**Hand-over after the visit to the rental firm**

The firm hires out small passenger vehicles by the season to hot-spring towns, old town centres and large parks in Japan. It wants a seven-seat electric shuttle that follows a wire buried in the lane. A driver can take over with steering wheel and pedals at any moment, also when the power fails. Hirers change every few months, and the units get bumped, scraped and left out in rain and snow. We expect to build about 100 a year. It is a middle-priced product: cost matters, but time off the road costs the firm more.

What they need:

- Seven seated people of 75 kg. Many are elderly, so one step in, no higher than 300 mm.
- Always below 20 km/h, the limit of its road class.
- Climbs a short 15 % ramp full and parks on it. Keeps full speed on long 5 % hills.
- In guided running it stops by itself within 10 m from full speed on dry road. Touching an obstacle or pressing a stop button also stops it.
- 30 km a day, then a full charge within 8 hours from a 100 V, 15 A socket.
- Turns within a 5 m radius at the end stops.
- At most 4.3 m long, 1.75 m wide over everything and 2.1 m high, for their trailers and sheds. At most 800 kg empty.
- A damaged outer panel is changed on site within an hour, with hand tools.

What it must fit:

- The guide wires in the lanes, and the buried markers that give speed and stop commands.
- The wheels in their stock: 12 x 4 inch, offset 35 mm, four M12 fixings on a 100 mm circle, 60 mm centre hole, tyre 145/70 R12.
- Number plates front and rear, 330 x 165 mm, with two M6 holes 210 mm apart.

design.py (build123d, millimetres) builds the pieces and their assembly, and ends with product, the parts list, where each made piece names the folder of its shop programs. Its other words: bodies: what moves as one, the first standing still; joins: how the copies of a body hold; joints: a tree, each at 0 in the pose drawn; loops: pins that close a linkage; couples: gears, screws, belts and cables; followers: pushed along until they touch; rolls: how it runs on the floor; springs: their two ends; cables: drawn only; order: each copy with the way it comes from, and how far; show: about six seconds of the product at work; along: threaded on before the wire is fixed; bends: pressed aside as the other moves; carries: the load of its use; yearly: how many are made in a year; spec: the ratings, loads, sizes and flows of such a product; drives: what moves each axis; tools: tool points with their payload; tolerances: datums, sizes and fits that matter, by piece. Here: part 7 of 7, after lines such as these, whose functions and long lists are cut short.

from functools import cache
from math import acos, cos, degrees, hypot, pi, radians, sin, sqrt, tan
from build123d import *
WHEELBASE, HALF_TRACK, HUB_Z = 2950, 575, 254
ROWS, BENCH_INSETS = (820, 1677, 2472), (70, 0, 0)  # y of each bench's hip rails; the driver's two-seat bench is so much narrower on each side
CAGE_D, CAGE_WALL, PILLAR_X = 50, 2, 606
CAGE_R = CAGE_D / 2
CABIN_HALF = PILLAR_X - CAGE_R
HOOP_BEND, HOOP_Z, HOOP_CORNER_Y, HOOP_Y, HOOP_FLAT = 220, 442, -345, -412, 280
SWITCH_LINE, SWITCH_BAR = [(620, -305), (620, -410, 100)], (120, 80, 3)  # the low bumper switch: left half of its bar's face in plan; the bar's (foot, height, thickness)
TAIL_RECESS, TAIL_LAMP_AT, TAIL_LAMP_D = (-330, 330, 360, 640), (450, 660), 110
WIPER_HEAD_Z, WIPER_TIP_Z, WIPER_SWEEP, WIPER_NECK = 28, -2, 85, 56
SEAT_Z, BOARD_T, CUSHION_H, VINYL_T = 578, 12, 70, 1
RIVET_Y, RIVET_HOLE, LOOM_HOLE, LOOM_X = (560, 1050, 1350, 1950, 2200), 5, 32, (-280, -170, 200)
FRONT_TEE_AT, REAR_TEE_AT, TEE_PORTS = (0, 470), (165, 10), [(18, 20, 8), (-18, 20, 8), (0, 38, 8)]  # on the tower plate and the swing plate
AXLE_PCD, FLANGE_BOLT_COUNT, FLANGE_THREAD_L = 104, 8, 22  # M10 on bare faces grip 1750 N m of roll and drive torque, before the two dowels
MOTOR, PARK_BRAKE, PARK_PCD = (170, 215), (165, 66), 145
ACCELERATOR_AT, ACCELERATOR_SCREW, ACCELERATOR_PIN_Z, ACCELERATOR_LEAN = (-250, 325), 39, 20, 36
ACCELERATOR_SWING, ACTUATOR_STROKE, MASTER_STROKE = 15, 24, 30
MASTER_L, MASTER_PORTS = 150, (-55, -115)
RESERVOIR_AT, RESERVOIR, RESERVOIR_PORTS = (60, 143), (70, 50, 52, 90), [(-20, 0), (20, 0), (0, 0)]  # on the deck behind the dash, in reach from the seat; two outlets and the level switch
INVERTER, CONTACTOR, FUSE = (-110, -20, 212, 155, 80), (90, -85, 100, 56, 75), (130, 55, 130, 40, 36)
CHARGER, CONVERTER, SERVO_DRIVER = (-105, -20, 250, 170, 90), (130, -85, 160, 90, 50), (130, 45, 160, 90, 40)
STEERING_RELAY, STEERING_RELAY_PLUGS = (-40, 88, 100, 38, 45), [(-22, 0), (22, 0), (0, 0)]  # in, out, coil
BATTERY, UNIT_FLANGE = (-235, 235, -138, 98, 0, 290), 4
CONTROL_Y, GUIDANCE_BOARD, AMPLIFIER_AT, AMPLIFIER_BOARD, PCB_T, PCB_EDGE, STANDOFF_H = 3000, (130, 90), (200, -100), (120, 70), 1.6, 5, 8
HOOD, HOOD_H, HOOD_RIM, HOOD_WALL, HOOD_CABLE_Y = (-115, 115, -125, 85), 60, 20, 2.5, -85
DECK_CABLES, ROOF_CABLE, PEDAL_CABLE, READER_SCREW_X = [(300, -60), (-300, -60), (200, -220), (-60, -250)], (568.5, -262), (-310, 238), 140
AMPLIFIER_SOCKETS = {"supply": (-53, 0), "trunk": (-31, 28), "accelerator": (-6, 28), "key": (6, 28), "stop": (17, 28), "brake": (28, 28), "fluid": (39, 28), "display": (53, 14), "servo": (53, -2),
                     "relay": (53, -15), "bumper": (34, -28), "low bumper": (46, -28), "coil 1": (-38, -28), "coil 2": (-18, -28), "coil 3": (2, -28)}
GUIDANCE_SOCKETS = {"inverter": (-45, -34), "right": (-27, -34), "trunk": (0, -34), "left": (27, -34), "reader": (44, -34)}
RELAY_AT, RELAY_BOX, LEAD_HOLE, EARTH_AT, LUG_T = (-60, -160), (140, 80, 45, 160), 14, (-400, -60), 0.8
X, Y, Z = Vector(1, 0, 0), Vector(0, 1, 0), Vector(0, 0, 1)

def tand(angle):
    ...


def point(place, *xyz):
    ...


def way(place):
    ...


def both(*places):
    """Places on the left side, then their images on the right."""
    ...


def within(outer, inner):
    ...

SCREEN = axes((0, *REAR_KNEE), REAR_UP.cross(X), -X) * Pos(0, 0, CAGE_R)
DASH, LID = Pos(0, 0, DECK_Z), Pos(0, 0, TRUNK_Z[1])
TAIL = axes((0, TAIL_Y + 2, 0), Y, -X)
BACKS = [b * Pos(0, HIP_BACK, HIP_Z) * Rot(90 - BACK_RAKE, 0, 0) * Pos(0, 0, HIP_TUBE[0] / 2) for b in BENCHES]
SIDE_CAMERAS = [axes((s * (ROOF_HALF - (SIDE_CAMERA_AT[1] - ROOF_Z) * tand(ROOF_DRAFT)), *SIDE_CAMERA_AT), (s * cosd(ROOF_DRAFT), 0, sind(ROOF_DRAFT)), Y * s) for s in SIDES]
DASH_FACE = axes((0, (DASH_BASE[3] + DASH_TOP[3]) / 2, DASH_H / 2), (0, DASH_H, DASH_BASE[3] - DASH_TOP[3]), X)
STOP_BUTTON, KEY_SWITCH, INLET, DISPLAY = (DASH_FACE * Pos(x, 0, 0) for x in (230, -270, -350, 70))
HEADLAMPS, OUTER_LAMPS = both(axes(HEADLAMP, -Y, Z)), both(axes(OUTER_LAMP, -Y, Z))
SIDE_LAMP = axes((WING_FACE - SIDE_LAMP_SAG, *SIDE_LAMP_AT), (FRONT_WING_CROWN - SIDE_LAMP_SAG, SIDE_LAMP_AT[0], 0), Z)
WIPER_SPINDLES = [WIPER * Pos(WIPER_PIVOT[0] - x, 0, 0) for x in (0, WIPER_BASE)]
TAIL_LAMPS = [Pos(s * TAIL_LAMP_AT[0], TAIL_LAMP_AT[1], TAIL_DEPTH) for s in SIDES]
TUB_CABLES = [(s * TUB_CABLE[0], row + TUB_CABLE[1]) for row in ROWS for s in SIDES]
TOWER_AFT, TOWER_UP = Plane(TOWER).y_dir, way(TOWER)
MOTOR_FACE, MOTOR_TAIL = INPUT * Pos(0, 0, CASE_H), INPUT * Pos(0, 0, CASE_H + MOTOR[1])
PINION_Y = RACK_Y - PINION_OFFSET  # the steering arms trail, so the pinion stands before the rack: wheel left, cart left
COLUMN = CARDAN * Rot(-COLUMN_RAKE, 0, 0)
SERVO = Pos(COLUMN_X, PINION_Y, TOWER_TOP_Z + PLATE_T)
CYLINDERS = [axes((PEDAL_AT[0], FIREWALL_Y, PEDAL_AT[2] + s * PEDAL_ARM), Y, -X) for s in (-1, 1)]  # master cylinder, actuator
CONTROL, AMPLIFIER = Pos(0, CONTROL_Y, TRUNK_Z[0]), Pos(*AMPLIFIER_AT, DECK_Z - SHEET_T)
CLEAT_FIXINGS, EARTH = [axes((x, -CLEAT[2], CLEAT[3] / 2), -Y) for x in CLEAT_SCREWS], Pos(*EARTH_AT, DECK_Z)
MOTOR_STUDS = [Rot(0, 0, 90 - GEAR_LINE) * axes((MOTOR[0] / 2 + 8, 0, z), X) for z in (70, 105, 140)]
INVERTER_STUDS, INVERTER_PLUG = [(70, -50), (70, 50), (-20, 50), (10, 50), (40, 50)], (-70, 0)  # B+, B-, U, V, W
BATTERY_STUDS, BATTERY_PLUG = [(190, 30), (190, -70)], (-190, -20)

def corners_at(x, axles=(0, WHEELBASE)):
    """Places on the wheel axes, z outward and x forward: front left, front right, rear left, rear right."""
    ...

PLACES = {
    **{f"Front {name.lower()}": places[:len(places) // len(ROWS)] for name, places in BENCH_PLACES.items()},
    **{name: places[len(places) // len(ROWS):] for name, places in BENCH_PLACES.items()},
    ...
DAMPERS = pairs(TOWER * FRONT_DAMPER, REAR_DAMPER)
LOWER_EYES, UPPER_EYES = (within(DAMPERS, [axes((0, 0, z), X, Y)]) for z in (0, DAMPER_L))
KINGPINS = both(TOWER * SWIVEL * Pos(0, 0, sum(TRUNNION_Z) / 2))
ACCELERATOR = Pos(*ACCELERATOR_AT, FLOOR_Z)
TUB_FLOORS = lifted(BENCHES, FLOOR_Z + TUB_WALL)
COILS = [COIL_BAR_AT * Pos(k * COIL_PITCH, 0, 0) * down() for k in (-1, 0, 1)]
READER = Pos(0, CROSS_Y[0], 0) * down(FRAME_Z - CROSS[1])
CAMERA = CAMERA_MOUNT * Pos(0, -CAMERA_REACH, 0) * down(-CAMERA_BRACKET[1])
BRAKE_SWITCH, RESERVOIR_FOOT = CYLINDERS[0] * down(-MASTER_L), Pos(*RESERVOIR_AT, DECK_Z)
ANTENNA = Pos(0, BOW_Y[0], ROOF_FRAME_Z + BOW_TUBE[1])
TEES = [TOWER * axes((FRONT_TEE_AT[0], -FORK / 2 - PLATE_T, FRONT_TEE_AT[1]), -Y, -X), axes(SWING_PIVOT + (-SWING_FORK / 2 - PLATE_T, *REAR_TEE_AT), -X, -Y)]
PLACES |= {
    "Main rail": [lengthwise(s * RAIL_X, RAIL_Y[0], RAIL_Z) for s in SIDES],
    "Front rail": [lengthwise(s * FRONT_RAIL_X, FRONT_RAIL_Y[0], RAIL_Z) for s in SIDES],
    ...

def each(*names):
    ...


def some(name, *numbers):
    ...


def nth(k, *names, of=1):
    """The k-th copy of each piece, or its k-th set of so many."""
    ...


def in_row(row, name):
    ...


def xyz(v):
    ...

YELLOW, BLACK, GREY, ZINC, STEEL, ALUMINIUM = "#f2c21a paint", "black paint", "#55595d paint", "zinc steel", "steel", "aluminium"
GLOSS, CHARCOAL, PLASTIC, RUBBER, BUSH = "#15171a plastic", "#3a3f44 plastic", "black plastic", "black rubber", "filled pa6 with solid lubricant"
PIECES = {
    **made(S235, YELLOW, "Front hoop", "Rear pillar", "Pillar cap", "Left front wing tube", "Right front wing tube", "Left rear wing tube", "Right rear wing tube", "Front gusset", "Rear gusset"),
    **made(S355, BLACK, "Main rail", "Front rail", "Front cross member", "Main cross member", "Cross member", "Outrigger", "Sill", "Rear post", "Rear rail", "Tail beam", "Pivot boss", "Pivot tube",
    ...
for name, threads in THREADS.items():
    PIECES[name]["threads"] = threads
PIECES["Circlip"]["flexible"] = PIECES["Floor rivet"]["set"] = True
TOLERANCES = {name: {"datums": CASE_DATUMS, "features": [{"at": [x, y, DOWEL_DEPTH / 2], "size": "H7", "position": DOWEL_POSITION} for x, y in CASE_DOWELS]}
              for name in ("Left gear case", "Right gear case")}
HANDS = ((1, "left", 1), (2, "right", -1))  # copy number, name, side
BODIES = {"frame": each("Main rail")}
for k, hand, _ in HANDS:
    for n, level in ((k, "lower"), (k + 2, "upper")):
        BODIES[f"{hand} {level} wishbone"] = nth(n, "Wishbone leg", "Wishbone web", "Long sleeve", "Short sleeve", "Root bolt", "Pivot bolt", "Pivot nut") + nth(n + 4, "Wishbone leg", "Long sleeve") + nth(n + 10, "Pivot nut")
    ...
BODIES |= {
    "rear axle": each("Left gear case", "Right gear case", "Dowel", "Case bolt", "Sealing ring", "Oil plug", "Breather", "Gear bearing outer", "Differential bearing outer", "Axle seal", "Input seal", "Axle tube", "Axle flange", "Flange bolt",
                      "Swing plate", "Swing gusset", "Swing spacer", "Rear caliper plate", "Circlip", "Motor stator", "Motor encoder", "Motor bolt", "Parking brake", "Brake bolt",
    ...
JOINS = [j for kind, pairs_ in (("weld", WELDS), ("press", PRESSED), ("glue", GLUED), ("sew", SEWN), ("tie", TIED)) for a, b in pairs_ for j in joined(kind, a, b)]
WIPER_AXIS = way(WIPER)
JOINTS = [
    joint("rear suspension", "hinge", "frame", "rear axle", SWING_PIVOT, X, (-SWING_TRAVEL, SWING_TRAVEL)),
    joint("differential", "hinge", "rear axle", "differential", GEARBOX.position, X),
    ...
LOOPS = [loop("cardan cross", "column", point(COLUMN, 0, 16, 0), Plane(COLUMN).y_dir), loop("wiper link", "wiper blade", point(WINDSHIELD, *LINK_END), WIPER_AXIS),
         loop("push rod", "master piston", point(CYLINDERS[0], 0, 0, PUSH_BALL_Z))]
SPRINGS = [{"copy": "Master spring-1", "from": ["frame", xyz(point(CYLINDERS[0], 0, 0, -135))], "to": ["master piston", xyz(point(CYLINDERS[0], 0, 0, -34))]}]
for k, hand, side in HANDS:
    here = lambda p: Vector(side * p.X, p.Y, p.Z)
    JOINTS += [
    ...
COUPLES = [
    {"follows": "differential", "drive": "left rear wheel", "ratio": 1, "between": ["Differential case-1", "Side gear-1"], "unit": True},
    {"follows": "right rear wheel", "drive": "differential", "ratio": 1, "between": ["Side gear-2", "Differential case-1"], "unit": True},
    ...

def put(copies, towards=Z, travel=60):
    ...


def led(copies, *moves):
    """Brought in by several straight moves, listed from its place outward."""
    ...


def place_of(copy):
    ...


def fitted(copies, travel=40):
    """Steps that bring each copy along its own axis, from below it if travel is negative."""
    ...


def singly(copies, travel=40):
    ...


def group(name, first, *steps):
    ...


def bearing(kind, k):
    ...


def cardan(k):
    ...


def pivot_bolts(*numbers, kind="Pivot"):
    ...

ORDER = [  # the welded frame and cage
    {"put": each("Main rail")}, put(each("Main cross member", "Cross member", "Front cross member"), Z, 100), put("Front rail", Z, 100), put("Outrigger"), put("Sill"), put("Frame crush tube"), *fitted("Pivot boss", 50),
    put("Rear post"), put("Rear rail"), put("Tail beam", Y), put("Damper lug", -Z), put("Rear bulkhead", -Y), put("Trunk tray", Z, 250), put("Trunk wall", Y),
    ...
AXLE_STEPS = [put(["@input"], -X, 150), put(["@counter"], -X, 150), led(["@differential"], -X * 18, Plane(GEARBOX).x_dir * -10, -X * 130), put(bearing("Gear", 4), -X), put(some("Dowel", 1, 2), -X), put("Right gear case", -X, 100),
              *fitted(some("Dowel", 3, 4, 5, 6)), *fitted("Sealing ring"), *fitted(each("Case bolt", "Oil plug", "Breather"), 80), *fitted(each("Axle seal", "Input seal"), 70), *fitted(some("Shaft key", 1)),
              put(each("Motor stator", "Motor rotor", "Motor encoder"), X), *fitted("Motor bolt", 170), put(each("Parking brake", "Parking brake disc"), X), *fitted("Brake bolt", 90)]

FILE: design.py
for k, hand, side in HANDS:
    out = X * side
    ORDER += [
        group(f"{hand} axle tube", nth(k, "Axle tube"), put(nth(k, "Axle flange"), -out), put(nth(k + 2, "Swing plate"), out, 300), put(nth(k, "Swing spacer"), out), put(nth(k, "Swing plate"), out, 300),
              put(nth(k, "Swing gusset"), out, 250), put(nth(k, "Rear caliper plate"), out)),
        group(f"{hand} half shaft", nth(k, "Half shaft"), put(bearing("Wheel", k), out, 120)),
        group(f"{hand} rear hub", nth(k, "Rear hub"), *fitted(nth(k + 2, "Wheel stud", of=4), 80)),
    ]
    AXLE_STEPS += [put([f"@{hand} axle tube"], out, 600), *singly(nth(k, "Flange bolt", of=FLANGE_BOLT_COUNT), 35), put([f"@{hand} half shaft"], out, 600), put(nth(k, "Circlip"), out, 120),
                   put([f"@{hand} rear hub"], out, 120), put([f"@coil-over {k + 2}"]), put(nth(k, "Eye spacer", of=2), -Z), *pivot_bolts(k + 2, kind="Swing")]
ORDER += [
    group("rear axle", "Left gear case", *AXLE_STEPS, *fitted(some("Brake tee", 2)), *fitted(some("Tee screw", 2))),
    *singly(some("Pivot bush", *range(9, 17)), 25), *(put(nth(k, "Swing bush", "Swing bush sleeve"), X * side) for k, _, side in HANDS),
    put(["@rear axle"], Y, 900), put("Swing shim", -Z), *pivot_bolts(1, 2, kind="Swing"), *pivot_bolts(9, 10),
    # pedals and dash
    led(each("Master cylinder", "Master piston", "Master spring", "Push rod"), -Y * 85, X * 800), led(each("Brake actuator", "Brake actuator rod"), -Y * 50, X * 800), *fitted("Cylinder bolt", 100),
    *fitted("Brake switch", 20), put(each("Brake reservoir", "Reservoir cap")), put("Reservoir screw"),
    group("pedal", "Brake pedal", *fitted("Pedal hub", 60), *fitted("Pedal plate"), *fitted("Pedal rubber"), *fitted(some("Pivot bush", 17, 18)), *fitted("Pedal sleeve", 100)),
    put(["@pedal"], Y, 400), *fitted("Pedal bolt", 120), *fitted(some("Pivot nut", 17), 20), led("Clevis pin", -X * 22, Y * 200), put("Clevis clip", Y, 40),
    led(each("Accelerator base", "Accelerator treadle"), Z * 20, Y * 300), *singly(each("Accelerator screw", "Accelerator nut"), 20),
    *singly("Standoff", -20), put(each("Guidance board", "Amplifier board"), Z, 250), put("Board screw", Z, 250), put("Control hood", Z, 250), *singly(some("Cover screw", 5, 6, 7, 8), 250), put("Trunk lid", Z, 40),
    put(some("Cover screw", 9, 10, 11, 12)), put("Relay box"), put("Relay screw"), put("Earth lug"), put("Earth screw"), *fitted("Earth nut", 20),
    group("dash", "Dash", put(each("Stop button", "Stop button head"), way(DASH_FACE)), *fitted(each("Key switch", "Mains inlet", "Display"), 60), *fitted(some("Stud washer", 5), 50),
          *fitted(each("Switch nut") + some("Stud nut", 11), 50), *fitted("Stop button contacts", -30)),
    # steering
    group("pinion", "Steering pinion", put(bearing("Pinion", 1), -Z, 90)),
    group("rack", "Pinion housing", put("Pinion bush", Z, 90), put("Rack tube", X), put("Rack support", X), *fitted("Rack bush"), put("Bush screw"), put("Rack", -X, 600), put(["@pinion"], Z, 100),
          put("Pinion cover"), *fitted("Rack guide"), *fitted("Guide spring"), *fitted("Guide screw"), *fitted("Rack bellows", 120)),
    put(["@rack"], -X, 1000), *singly(each("Housing bolt", "Support bolt"), 110), put(cardan(1), Z, 480),
    led(each("Steering servo", "Steering servo hub"), -X * 600), *singly("Servo screw", 20),
    group("steering shaft", "Steering shaft", *fitted(some("Shaft key", 2, 3))), put(["@steering shaft"], Z, 400), put(cardan(2), Z, 200),
    group("column", "Column plate", put("Column cheek", Y), put("Column tube", way(COLUMN), 200), *fitted(some("Swivel bush", 5, 6), 25), put("Column shaft", way(COLUMN), 300),
          *fitted("Wheel key"), put("Steering wheel", way(COLUMN)), *fitted("Column washer"), *fitted("Column nut")),
    led(["@column"], way(COLUMN) * 40, Z * 400), *fitted("Column bolt", 400), *singly("Column lock nut", 15), *singly(some("Shaft pin", 1, 2), 35), *singly(some("Shaft pin", 3), -35),
]
for k, hand, side in HANDS:  # front suspension
    out, kingpin = X * side, way(KINGPINS[k - 1])
    ORDER += [
        *fitted(some("Long sleeve", k + 4, k + 6), 200), *fitted(some("Long sleeve", k, k + 2), 160),
        *(group(f"wishbone {n}", nth(n, "Wishbone web"), put(some("Wishbone leg", n, n + 4))) for n in (k, k + 2)),
        put([f"@wishbone {k + 2}"], out, 600), put([f"@coil-over {k}"], -way(DAMPERS[k - 1]), 400), *fitted(nth(k + 2, "Root bolt"), 190), *fitted(nth(k + 12, "Pivot nut"), 20),
        *pivot_bolts(k + 6), put(nth(k, "Tie rod socket", "Tie rod", "Tie rod stud"), out),
        group(f"{hand} upright", nth(k, "Knuckle"), put(nth(k, "Steering arm"), TOWER_AFT), put(nth(k, "Front caliper plate"), out), put(nth(k, "Stub axle"), out, 80), *fitted(nth(k, "Swivel bush", of=2)),
              put(nth(k, "Kingpin"), kingpin, 250), put(nth(k, "Trunnion"), -kingpin), put(nth(k + 2, "Trunnion"), kingpin), *fitted(some("Kingpin cotter", k, k + 2), 50),
              *fitted(nth(k, "Pivot bush", of=2) + nth(k + 2, "Pivot bush", of=2)), *fitted(some("Short sleeve", k, k + 2), 50)),
        led([f"@{hand} upright"], kingpin * -30, out * 250), *pivot_bolts(k + 2), *fitted(nth(k + 14, "Pivot nut"), 20),
        put([f"@wishbone {k}"], -TOWER_UP, 100), *fitted(nth(k, "Root bolt"), 190), *fitted(nth(k + 10, "Pivot nut"), 20), *pivot_bolts(k),
        led(nth(k + 4, "Pivot bolt"), way(LOWER_EYES[k - 1]) * 110, -Z * 200), *fitted(nth(k + 4, "Pivot nut"), 20),  # from below, behind the low bumper switch
        group(f"{hand} front hub", nth(k, "Front hub"), put(nth(k, "Inner hub bearing cup", "Inner hub bearing cone"), -out), put(nth(k, "Hub seal"), -out), put(nth(k, "Hub spacer"), out, 80),
              put(nth(k, "Outer hub bearing cup", "Outer hub bearing cone"), out), *fitted(nth(k, "Wheel stud", of=4), 80)),
        put([f"@{hand} front hub"], out, 120),
    ]
ORDER += [
    *fitted("Hub washer"), *fitted("Hub nut"), *fitted("Grease cap"), *fitted("Brake disc", 100), put("Caliper", -Y, 60), *fitted("Caliper bolt", 30), *fitted(some("Brake tee", 1)), *fitted(some("Tee screw", 1)),
    # floor, benches and power units
    led("Floor", Z * 650, X * 1400), put("Floor rivet"), *(put(nth(k, "Sill trim"), X * side, 100) for k, _, side in HANDS), put("Sill bolt", Z, 80), put("Curtain hook", -Z),
    put("Floor mat"), led("Footwell mat", Z * 8, Y * 400),
]
for row in (1, 3, 2):
    ORDER += [
        group(f"bench {row}", in_row(row, "Seat beam"), put(nth(row, "Seat side", of=2)), put(nth(row, "Seat block", of=2), Z, 100), put(nth(row, "Rail socket", of=2), Z, 100),
              put(in_row(row, "Hip rail"), Z, 140), put(in_row(row, "Seat strut"), -Z), put(nth(row, "Seat foot", of=2), -Z),
              put(nth(row, "Seat crush tube", of=4)), *fitted(nth(row, "Back stay", of=2)), *fitted(nth(row, "Tube plug", of=4))),
        led([f"@bench {row}"], Z * 100, Y * (1800 - ROWS[row - 1]), X * 1400), put(nth(row, "Foot bolt", of=4), Z, 70), led(in_row(row, "Pedestal"), Z * 720, X * 1400),
    ]
ORDER += [put("Grommet", Z, 400), put(each("Charger plate", "Power plate", "Battery"), Z, 720), put("Tub bolt", Z, 400), *fitted("Floor nut", 25),
          put(each("Inverter", "Contactor", "Main fuse", "Charger", "Converter", "Servo driver", "Steering relay"), Z, 720), put("Unit screw", Z, 400)]
for row in (1, 2, 3):
    ORDER += [
        group(f"seat {row}", in_row(row, "Seat board"), *fitted(nth(row, "Tee nut", of=4)), *fitted(in_row(row, "Seat cushion")), *fitted(in_row(row, "Seat cover"), 100)),
        put([f"@seat {row}"], Z, 312), *singly(nth(row, "Seat screw", of=4), 90),
        group(f"back {row}", in_row(row, "Back board"), *fitted(nth(row + 3, "Tee nut", of=4)), *fitted(in_row(row, "Back cushion")), *fitted(in_row(row, "Back cover"), 100)),
        led([f"@back {row}"], way(BACKS[0]) * 100, Z * 200, X * 1400), *fitted(nth(row, "Back screw", of=4)),
    ]
ORDER += [  # sensors and body
    put("Cable cleat", -Z), put("Cleat screw", -Z),
    group("coils", "Coil bar", *fitted("Guide coil"), *fitted(some("Stud nut", 7, 8, 9))), put(["@coils"], -Z), *fitted(some("Panel washer", 1, 2)), *fitted("Coil bar screw"),
    *fitted(each("Horn", "Marker reader", "Stereo camera", "Antenna", "Bumper switch")), led(some("Stud nut", 10), -X * 40, Y * 80, -Z * 250),
    put(each("Inside mirror stalk", "Inside mirror"), -Z),
    led(each("Wiper motor", "Wiper spindle"), -WIPER_AXIS * 70, -Z * 200, Y * 65, X * 800), put("Nose panel", -Y, 200), *fitted("Nose screw"),
    *(put(nth(k, "Headlamp", "Headlamp reflector", "Headlamp lens"), -Y) for k in (1, 2)), *fitted("Headlamp screw", 200), *fitted(each("Wiper nut", "Wiper idler", "Outer lamp"), 80), *fitted(some("Stud nut", 1, 2), 20), led(some("Stud nut", 12), -WIPER_AXIS * 45, -Z * 800),
    put("Bumper", -Y, 200), put("Bumper pad", -Y), put("Padded switch", -Y), put(some("Number plate", 1), -Y), *fitted(some("Panel washer", 3, 4), 80), *fitted("Bumper screw", 80),
    group("tail", "Tail panel", *fitted("Tail lamp"), *fitted(some("Stud washer", 3, 4)), *fitted(some("Stud nut", 5, 6))), put(["@tail"], Y, 120), put(some("Number plate", 2), Y), *fitted(some("Cover screw", 13, 14, 15, 16)),
]
for k, hand, side in HANDS:
    wings, out = [f"{hand.title()} {piece}" for piece in ("front wing", "rear wing", "hip panel")], X * side
    ORDER += [group(f"{hand} wing", wings[0], *fitted(nth(k, "Side lamp")), *fitted(nth(k, "Stud washer")), *fitted(nth(k + 2, "Stud nut"))),
              led([f"@{hand} wing"], -Z * 20, out * 100), led(wings[1], -Z * 20, out * 100), put(wings[2], out, 100), put(nth(k, "Mirror stalk", "Mirror head"), out)]
    for copy, axle_y in zip(nth(k, "Wing screw", of=6), [0] * 3 + [WHEELBASE] * 3):  # through the wheel arches
        ORDER.append(led([copy], way(place_of(copy)) * 20, Vector(side * PILLAR_X, axle_y, 480) - point(place_of(copy), 0, 0, 20), out * 200))
ORDER += [
    *fitted("Hip washer"), *fitted("Hip screw"), *fitted(some("Fitting screw", 5, 6, 11, 12), 200), *fitted(some("Fitting screw", 1, 2, 3, 4, 7, 8, 9, 10), 25),
    *fitted(each("Mirror glass", "Inside mirror glass"), 20), put("Curtain track", -Z), *fitted("Screen strap", 20), *fitted("Track screw", 20),
    *(put(nth(k, "Curtain head", "Curtain"), Y, 700) for k in (1, 2)), {"put": each("Curtain tie", "Rail strap"), "in_place": "tied"},
    group("screen", "Rear screen", *fitted("Screen hem", -20)), put(["@screen"], way(SCREEN)), *fitted("Screen screw"),
    *fitted("Glazing bead", 200), *fitted("Windshield", 200), group("roof", "Roof", *fitted("Side camera"), *fitted(some("Stud washer", 6, 7)), *fitted(some("Stud nut", 13, 14))), put(["@roof"], Z, 150),
    *fitted("Roof washer"), *fitted("Roof screw"),
    put(each("Wiper arm", "Wiper link", "Wiper blade", "Wiper rubber"), WIPER_AXIS), *fitted("Wiper cap"),
    led(["@dash"], Z * 80, (0, 100, 123), X * 1400), put(some("Cover screw", 1, 2, 3, 4)),  # last, as it comes off first for the fuses and the amplifier board
]
for n, at in enumerate(corners_at(HALF_TRACK), 1):
    ORDER += [group(f"wheel {n}", nth(n, "Wheel"), put(nth(n, "Tyre"), way(at), 160)), put([f"@wheel {n}"], way(at), 200)]
ORDER += [*fitted("Wheel nut", 60), *fitted("Hub cap")]


# ---- Cables and brake pipes
# Each ends in a lug, keyed plug or union nut, which is left undrawn
def cable(d, finish, *route):
    """A run through corners, each bent to four diameters. A body's name stands before the first corner that it carries."""
    body, corners = "frame", []
    for item in route:
        if isinstance(item, str):
            body = item
        else:
            corners.append((body, Vector(item)))
    legs = [b - a for (_, a), (_, b) in zip(corners, corners[1:])]
    through = [[corners[0][0], xyz(corners[0][1]), xyz(legs[0].normalized())]]
    for (body, p), a, b in zip(corners[1:], legs, legs[1:]):
        room = [leg.length * (0.95 if leg is legs[0] or leg is legs[-1] else 0.49) for leg in (a, b)]
        cut = min(4 * d * tand(a.get_angle(b) / 2) + 2, *room)
        through += [[body, xyz(p + leg.normalized() * by), xyz(leg.normalized())] for leg, by in ((a, -cut), (b, cut))]
    return {"d": d, "finish": finish, "through": through + [[corners[-1][0], xyz(corners[-1][1]), xyz(legs[-1].normalized())]]}


def on_top(name, unit, x, y, rise=18):
    return point(PLACES[name][0], x, y, unit[4] + rise)


def at_z(p, z):
    return Vector(Vector(p).X, Vector(p).Y, z)


def over(a, b, z):
    return [a, at_z(a, z), at_z(b, z), b]


def out_of_tub(terminal, high, grommet, dx, dy, low):
    """From a terminal, over at one height, and down through a grommet to another."""
    x, y = TUB_CABLES[grommet - 1]
    return over(terminal, (x + dx, y + dy, low), high)


def into_hood(socket, x, dy=0, z=565):
    """From under the trunk's tray to a socket of the guidance board."""
    return over((x, CONTROL_Y + HOOD_CABLE_Y + dy, z), point(CONTROL, *GUIDANCE_SOCKETS[socket], STANDOFF_H + PCB_T), 648)


def to_front_board(socket, z=812):
    end = point(AMPLIFIER, *AMPLIFIER_SOCKETS[socket], STANDOFF_H + PCB_T)
    return [at_z(end, z), end]


def from_relays(dx, dy, z):
    (x, y), (hole_x, hole_y) = RELAY_AT, DECK_CABLES[3]
    return [(x + 3 * dx, y - RELAY_BOX[1] / 2, 790), (hole_x + dx, hole_y + dy, 790), (hole_x + dx, hole_y + dy, z)]


RED, ORANGE, SIGNAL = "red rubber", "orange rubber", "grey rubber"
BATTERY_PLUS, BATTERY_MINUS, BATTERY_SOCKET = (point(TUB_FLOORS[1], *p, BATTERY[5] + 18) for p in (*BATTERY_STUDS, BATTERY_PLUG))
INVERTER_PLUS, INVERTER_MINUS, *PHASES, INVERTER_SOCKET = (on_top("Inverter", INVERTER, *p) for p in (*INVERTER_STUDS, INVERTER_PLUG))
CONVERTER_IN, CONVERTER_OUT, DRIVER_IN, DRIVER_OUT = (on_top(name, unit, x, 0) for name, unit in (("Converter", CONVERTER), ("Servo driver", SERVO_DRIVER)) for x in (-50, 50))
RELAY_IN, RELAY_OUT, RELAY_COIL = (on_top("Steering relay", STEERING_RELAY, *p) for p in STEERING_RELAY_PLUGS)
REAR_PORT, FRONT_PORT = (point(CYLINDERS[0], -28, 0, z) for z in MASTER_PORTS)
*RESERVOIR_OUTLETS, LEVEL_SWITCH = (point(RESERVOIR_FOOT, *p, -14) for p in RESERVOIR_PORTS)
UNIONS = [point(at, 112, 0, -8) for at in PLACES["Caliper"]]
FRONT_TEE, REAR_TEE = ([point(at, *port) for port in TEE_PORTS] for at in TEES)
INLET_BACK, KEY_BACK = (point(DASH * at, 0, 0, -40) for at in (INLET, KEY_SWITCH))
CABLES = [
    cable(12, RED, BATTERY_PLUS - Z * 5, (280, 1707, 524), (288, 1665, 300), (288, 1665, 155), (288, 2460, 155), *over((288, 2460, 155), on_top("Main fuse", FUSE, 31, 0), 350)[1:]),
    cable(12, RUBBER, BATTERY_MINUS - Z * 5, (280, 1607, 524), (272, 1649, 300), (272, 1649, 155), *over((272, 2460, 155), INVERTER_MINUS, 390)),
    cable(12, RED, *over(on_top("Main fuse", FUSE, -31, 0), on_top("Contactor", CONTACTOR, 22, 0), 372)),
    cable(12, RED, *over(on_top("Contactor", CONTACTOR, -22, 0), INVERTER_PLUS, 380)),
    *(cable(12, ORANGE, *out_of_tub(phase, 385 + 15 * k, 6, dx, dy, 160 - 14 * k), (dx - 280, 2610, 160 - 14 * k), (stud.position.X, 2610, 160 - 14 * k), (stud.position.X, 2730, 160 - 14 * k),
            (stud.position.X, 2730, 440), "rear axle", (stud.position.X, 3010, 470), point(stud, 0, 0, 8))
      for k, (phase, stud, (dx, dy)) in enumerate(zip(PHASES, within([MOTOR_FACE], MOTOR_STUDS), ((12, 4), (0, 12), (-12, 4))))),
    cable(6, SIGNAL, *out_of_tub(INVERTER_SOCKET - Y * 6, 410, 5, -8, -10, 135), (245, 2715, 135), (245, 2715, 440), "rear axle", (255, 3000, 485), at_z(PLACES["Motor encoder"][0].position, 485), point(PLACES["Motor encoder"][0], 0, 0, 26)),
    cable(6, RUBBER, *out_of_tub(INVERTER_SOCKET - Y * 13, 420, 5, 6, -10, 135), (265, 2715, 135), (265, 2715, 380), "rear axle", (270, 2960, 345), (320, 2985, 345), point(MOTOR_TAIL, 0, 0, 33) - Y * PARK_BRAKE[0] / 2),
    cable(5, RUBBER, *over(INVERTER_SOCKET + X * 5, on_top("Contactor", CONTACTOR, 0, 10), 400)),
    cable(8, SIGNAL, *out_of_tub(INVERTER_SOCKET + Y * 4, 370, 6, 6, -10, 115), (-250, 2700, 115), (-250, 2700, 550), *into_hood("inverter", -12, z=550)),
    cable(5, SIGNAL, *out_of_tub(BATTERY_SOCKET + Y * 16, 560, 4, -8, 10, 165), *out_of_tub(INVERTER_SOCKET + Y * 13, 360, 6, -8, -10, 165)[::-1]),
    cable(9, RUBBER, *out_of_tub(BATTERY_SOCKET, 565, 4, -8, -8, 160), *out_of_tub(on_top("Charger", CHARGER, -92, 0), 380, 2, -8, 8, 160)[::-1]),
    cable(9, RUBBER, *out_of_tub(BATTERY_SOCKET - Y * 16, 565, 4, 8, -6, 160), *out_of_tub(CONVERTER_IN - Y * 8, 400, 2, 8, 6, 160)[::-1]),
    cable(8, RUBBER, *over(CONVERTER_IN + Y * 8, RELAY_IN, 365)), cable(8, RUBBER, *over(RELAY_OUT, DRIVER_IN - Y * 8, 345)),
    cable(4, SIGNAL, *out_of_tub(RELAY_COIL, 380, 1, -6, -10, 167), (211, 450, 167), (211, 250, 167), (238, 160, 167), (238, 160, 670), (290, -50, 670), (290, -50, 804), *to_front_board("relay", 804)),
    cable(5, SIGNAL, *out_of_tub(BATTERY_SOCKET + Y * 8, 555, 4, 8, 10, 165), (-200, 1560, 165), (-200, 1150, 165), (LOOM_X[1] - 8, 950, 165), (LOOM_X[1] - 8, 800, 165), (-215, 450, 168), (-215, 250, 168),
          (-276, 160, 168), (-276, 160, 682), (-306, -47, 682), (-306, -47, 785), KEY_BACK - X * 5),
    cable(8, ORANGE, *out_of_tub(on_top("Charger", CHARGER, 92, 0), 420, 2, -6, -10, 160), (-221, 450, 160), (-221, 250, 160), (-264, 160, 160), (-264, 160, 690), (-310, -60, 690), (-310, -60, 778), INLET_BACK),
    cable(4, "green rubber", INLET_BACK - X * 6, point(EARTH, 48, 0, 2.7), point(EARTH, 20, 0, 2.7)),
    cable(9, RUBBER, *out_of_tub(DRIVER_OUT, 340, 1, -8, 6, 158), (209, 450, 158), (209, 250, 158), (250, 160, 158), (250, 160, 512), (150, PINION_Y, 512), point(SERVO, 38, 0, 16)),
    cable(8, RED, *out_of_tub(CONVERTER_OUT, 345, 1, 8, -6, 158), (221, 450, 158), (221, 250, 158), (264, 160, 158), (264, 160, 690), (310, -60, 690), (310, -60, 830), (-10, -60, 830), (-10, -120, 790)),
    cable(5, SIGNAL, *out_of_tub(DRIVER_IN + Y * 8, 360, 1, 8, 10, 167), (218, 450, 167), (218, 250, 167), (276, 160, 167), (276, 160, 680), (292, -60, 680), (292, -60, 812), *to_front_board("servo")),
    cable(8, SIGNAL, *into_hood("trunk", 0)[::-1], (LOOM_X[1], 2700, 565), (LOOM_X[1], 2700, 185), (LOOM_X[1], 2590, 185), (LOOM_X[1], 2560, 160), (LOOM_X[1], 600, 160), (-209, 450, 160), (-209, 250, 160), (-250, 160, 160),
          (-250, 160, 675), (-292, -68, 675), (-292, -68, 845), *to_front_board("trunk", 845)),
    cable(5, SIGNAL, point(READER, 0, -65, 15), (0, 1400, 160), (170, 1600, 160), (170, 2250, 160), (0, 2450, 160), (0, 2560, 160), (0, 2585, 185), (0, 2700, 185), (0, 2700, 550), *into_hood("reader", 12, z=550)),
    cable(4, SIGNAL, point(ACCELERATOR, -30, 0, ACCELERATOR_PIN_Z), (PEDAL_CABLE[0], ACCELERATOR_AT[1], PEDAL_CABLE[1]), (PEDAL_CABLE[0], 160, PEDAL_CABLE[1]), (PEDAL_CABLE[0], 160, 700), (-296, -48, 700), (-296, -48, 800), *to_front_board("accelerator", 800)),
    *(cable(5, SIGNAL, point(DASH * at, 0, 0, -depth), at_z(point(DASH * at, 0, 0, -depth - 40), 780), (at.position.X, -48, z), *to_front_board(socket, z))
      for at, depth, socket, z in ((STOP_BUTTON, 47, "stop", 820), (KEY_SWITCH, 40, "key", 820), (DISPLAY, 18, "display", 808))),
    *(cable(4, SIGNAL, point(coil, 0, 0, -20), at_z(coil.position, 420 + 8 * k), (190 + 10 * k, -220, 440 + 30 * k), (190 + 10 * k, -220, 800), *to_front_board(f"coil {k + 1}", 800)) for k, coil in enumerate(COILS)),
    cable(4, SIGNAL, (0, HOOP_Y - CAGE_R, HOOP_Z), (0, -300, HOOP_Z), (200, -232, HOOP_Z), (200, -232, 810), *to_front_board("bumper", 810)),
    cable(4, SIGNAL, (212, SWITCH_LINE[1][1], 212), (212, -274, 212), (212, -274, 560), (211, -230, 620), (211, -230, 810), *to_front_board("low bumper", 810)),
    *(cable(4, SIGNAL, start, start + lead, (140, -55, high), (x, -55, high), (x, -80, 1690), (x, ROOF_CABLE[1], 830), (x, ROOF_CABLE[1], z), (300, y, z), (300, y, 792), (120, y - 100, 792), (10, y - 100, 792))
      for start, lead, high, x, y, z in ((point(CAMERA, 58, 0, 24), X * 50, 1749, 566, -72, 730), (point(ANTENNA, 0, -28, 10), Y * -20, 1792, 571, -48, 720))),
    cable(5, RED, (10, -130, 785), (140, -130, 800), *to_front_board("supply", 800)),
    cable(6, RUBBER, *from_relays(0, -12, 701), (5, -290, 701), point(WIPER_SPINDLES[0], 0, 0, -46)),
    cable(7, RUBBER, *from_relays(0, 12, 695), point(CYLINDERS[1], 0, 0, -190)),
    cable(4, RUBBER, *from_relays(4, 0, 370), (115, -215, 370), (115, -215, 331)),
    cable(4, SIGNAL, point(BRAKE_SWITCH, 0, 0, 26), point(BRAKE_SWITCH, 0, 0, 60), (194, -35, 555), (194, -209, 555), (194, -209, 826), *to_front_board("brake", 826)),
    cable(4, SIGNAL, LEVEL_SWITCH, at_z(LEVEL_SWITCH, 715), (206, -209, 715), (206, -209, 832), *to_front_board("fluid", 832)),
    *(cable(9, RUBBER, outlet, at_z(outlet, 650), point(CYLINDERS[0], 0, 75, z), point(CYLINDERS[0], 0, 34, z)) for outlet, z in zip(RESERVOIR_OUTLETS, MASTER_PORTS)),  # feed hoses, falling all the way
    cable(5, ZINC, FRONT_PORT, (40, 60, 555), (105, 80, 555), (105, 80, 395), (0, 60, 395), at_z(FRONT_TEE[2], 395), FRONT_TEE[2]),
    cable(5, ZINC, REAR_PORT, (150, 120, 555), (288, 160, 555), (288, 160, 151), (215, 250, 151), (215, 450, 151), (LOOM_X[2], 600, 151), (LOOM_X[2], 800, 165), (200, 2550, 165)),
    cable(8, RUBBER, (200, 2550, 165), (200, 2570, 165), (215, 2610, 192), (270, 2650, 195), "rear axle", REAR_TEE[0] - Y * 40, REAR_TEE[0]),  # hose past the swing pivot
    cable(5, ZINC, "rear axle", REAR_TEE[1], REAR_TEE[1] + Y * 24, at_z(REAR_TEE[1] + Y * 24, HUB_Z), (420, 2797, HUB_Z), (460, 2838, HUB_Z), UNIONS[2]),
    cable(5, ZINC, "rear axle", REAR_TEE[2], at_z(REAR_TEE[2], HUB_Z), (230, 2828, HUB_Z), (-90, 2828, HUB_Z), (-240, 2950, 312), (-420, 2950, 312), (-460, 2838, HUB_Z), UNIONS[3]),
]

for k, hand, s in HANDS:
    headlamp, outer, side_lamp = point(HEADLAMPS[k - 1], 0, 0, -42), point(OUTER_LAMPS[k - 1], 0, 0, -18), point(both(SIDE_LAMP)[k - 1], 0, 0, -18)
    CABLES += [
        cable(6, RUBBER, *from_relays(12 * s, 0, 665), (s * 200, -290, 665), headlamp + Y * 60, headlamp),
        cable(4, RUBBER, headlamp + X * s * 10, headlamp + Vector(s * 10, 55), outer + Y * 26, outer), cable(4, RUBBER, outer, outer + Y * 120, side_lamp),
        cable(5, RUBBER, *into_hood(hand, 7 * s, -12, 580)[::-1], (20 * s, 3240, 580), (100 * s, 3260, 545), (s * TAIL_LAMP_AT[0], 3260, 545), (s * TAIL_LAMP_AT[0], 3325, 545),
              (s * TAIL_LAMP_AT[0], 3325, TAIL_LAMP_AT[1]), point(TAIL * TAIL_LAMPS[2 - k], 0, 0, -18)),
        cable(4, SIGNAL, *(point(SIDE_CAMERAS[k - 1], 0, 0, -depth) for depth in (18, 55)), (s * CABIN_HALF, 40, 1792), (s * 10, 40, 1792), point(ANTENNA, s * 10, 28, 10)),
        cable(8, RUBBER, FRONT_TEE[2 - k], FRONT_TEE[2 - k] + X * s * 37, (s * 55, -150, 400), (s * 280, -150, 400), f"{hand} knuckle", (s * 470, -112, HUB_Z), UNIONS[k - 1]),
    ]

SITTERS = ((1, 2), (2, 2), (3, 3))  # bench, people
product = {
    "name": "Wire-guided electric shuttle, seven seats",
    "yearly": 100,
    "pieces": PIECES, "bodies": BODIES, "joins": JOINS, "joints": JOINTS, "loops": LOOPS, "couples": COUPLES, "springs": SPRINGS, "tolerances": TOLERANCES,
    "followers": [{"joint": "brake pedal", "between": ["Brake pedal-1", "Brake actuator rod-1"], "toward": -1}],
    "bends": [nth(k, "Rack bellows", end) for k in (1, 2) for end in ("Tie rod socket", "Tie rod")],
    "rolls": {"along": [0, -1, 0], "wheels": [[f"{hand} {end} wheel", f"Tyre-{k + n}"] for n, end in ((0, "front"), (2, "rear")) for k, hand, _ in HANDS], "driven_by": "left rear wheel"},
    "drives": [{"joint": "left rear wheel", "by": ["Motor stator-1", "Motor rotor-1"], "rated": 235, "peak": 700, "speed": 1190, "brake": True},  # 19 km/h; the torque of both rear wheels is given at one
               {"joint": "steering", "by": ["Steering servo-1", "Steering servo hub-1"], "rated": 24, "peak": 35, "speed": 450},
               {"joint": "brake actuator", "by": ["Brake actuator-1", "Brake actuator rod-1"], "rated": 1000, "peak": 1500, "speed": 50},
               {"joint": "wiper", "by": ["Wiper motor-1", "Wiper spindle-1"], "rated": 12, "peak": 28, "speed": 115}],
    "tools": [{"on": in_row(row, "Seat board")[0], "at": [0, ROWS[row - 1], SEAT_Z + BOARD_T + CUSHION_H], "payload_kg": 75 * people} for row, people in SITTERS],
    "carries": [{"on": in_row(row, "Seat board"), "newtons": 736 * people} for row, people in SITTERS],
    # Key: its first pole has a cable of its own to the pack's output contactor. With the key out every rail below is dead, and only the charger's port is live.
    # 51.2 V, 110 A rated, 220 A peak: battery, 200 A fuse, contactor, inverter on 35 mm2; three phases to the motor, 350 A peak. The inverter reads the encoder and feeds the parking brake (1 A).
    # 51.2 V, 30 A, fused in the pack: charger, converter and, through the steering relay, the servo driver (20 A peak), whose one cable reaches the steering motor and its angle sensor.
    # Mains, 16 A: the inlet in the dash feeds only the charger (1.3 kW, 13 A at 100 V); its earth lead has a screw of its own on the deck, which is welded to frame and cage.
    # 12 V, 30 A: converter to the relay box, which feeds brake actuator (9 A), wiper (4 A), front lamps, horn, stereo camera, the antenna with its two side cameras and, at 3 A, the amplifier board.
    # The trunk cable takes 12 V, CAN, the coil signals, accelerator, brake switch, fluid level and stop loop to the guidance board, which serves the inverter, the marker reader and the tail lamps.
    # Brake switch, 12 V: it lights the stop lamps and inhibits the inverter by wire, and tells the guidance board to end guided running.
    # Stop loop, 12 V 0.8 A, normally closed: the key's second pole, stop button, both bumper switches, watchdog relay. It feeds the coils of the main contactor and the steering relay, and the inverter's interlock.
    # Opening it cuts traction and steering servo and applies the parking brake; the driver can still steer and brake by hand.
    "cables": CABLES,
    "order": ORDER,
    "show": [{"light": True, "seconds": 0.4}, {"move": {"left rear wheel": 240, "wiper": WIPER_SWEEP}, "seconds": 1.4},
             {"move": {"left rear wheel": 420, "steering": 400, "wiper": 0, "left front suspension": 3, "rear suspension": 2}, "seconds": 1.4},
             {"move": {"left rear wheel": 660, "steering": -400, "left front suspension": 0, "right front suspension": 3, "rear suspension": 0}, "seconds": 2},
             {"move": {"left rear wheel": 720, "steering": 0, "right front suspension": 0, "brake actuator": ACTUATOR_STROKE}, "seconds": 1.2}],
    "spec": {"size": [3850, 1560, 1870], "grams": 660000, "volts": 51.2, "watts": 5000, "mates": [["Front hub-1", "PCD 100"], ["Rear hub-1", "PCD 100"]]},  # the mass is an estimate
}
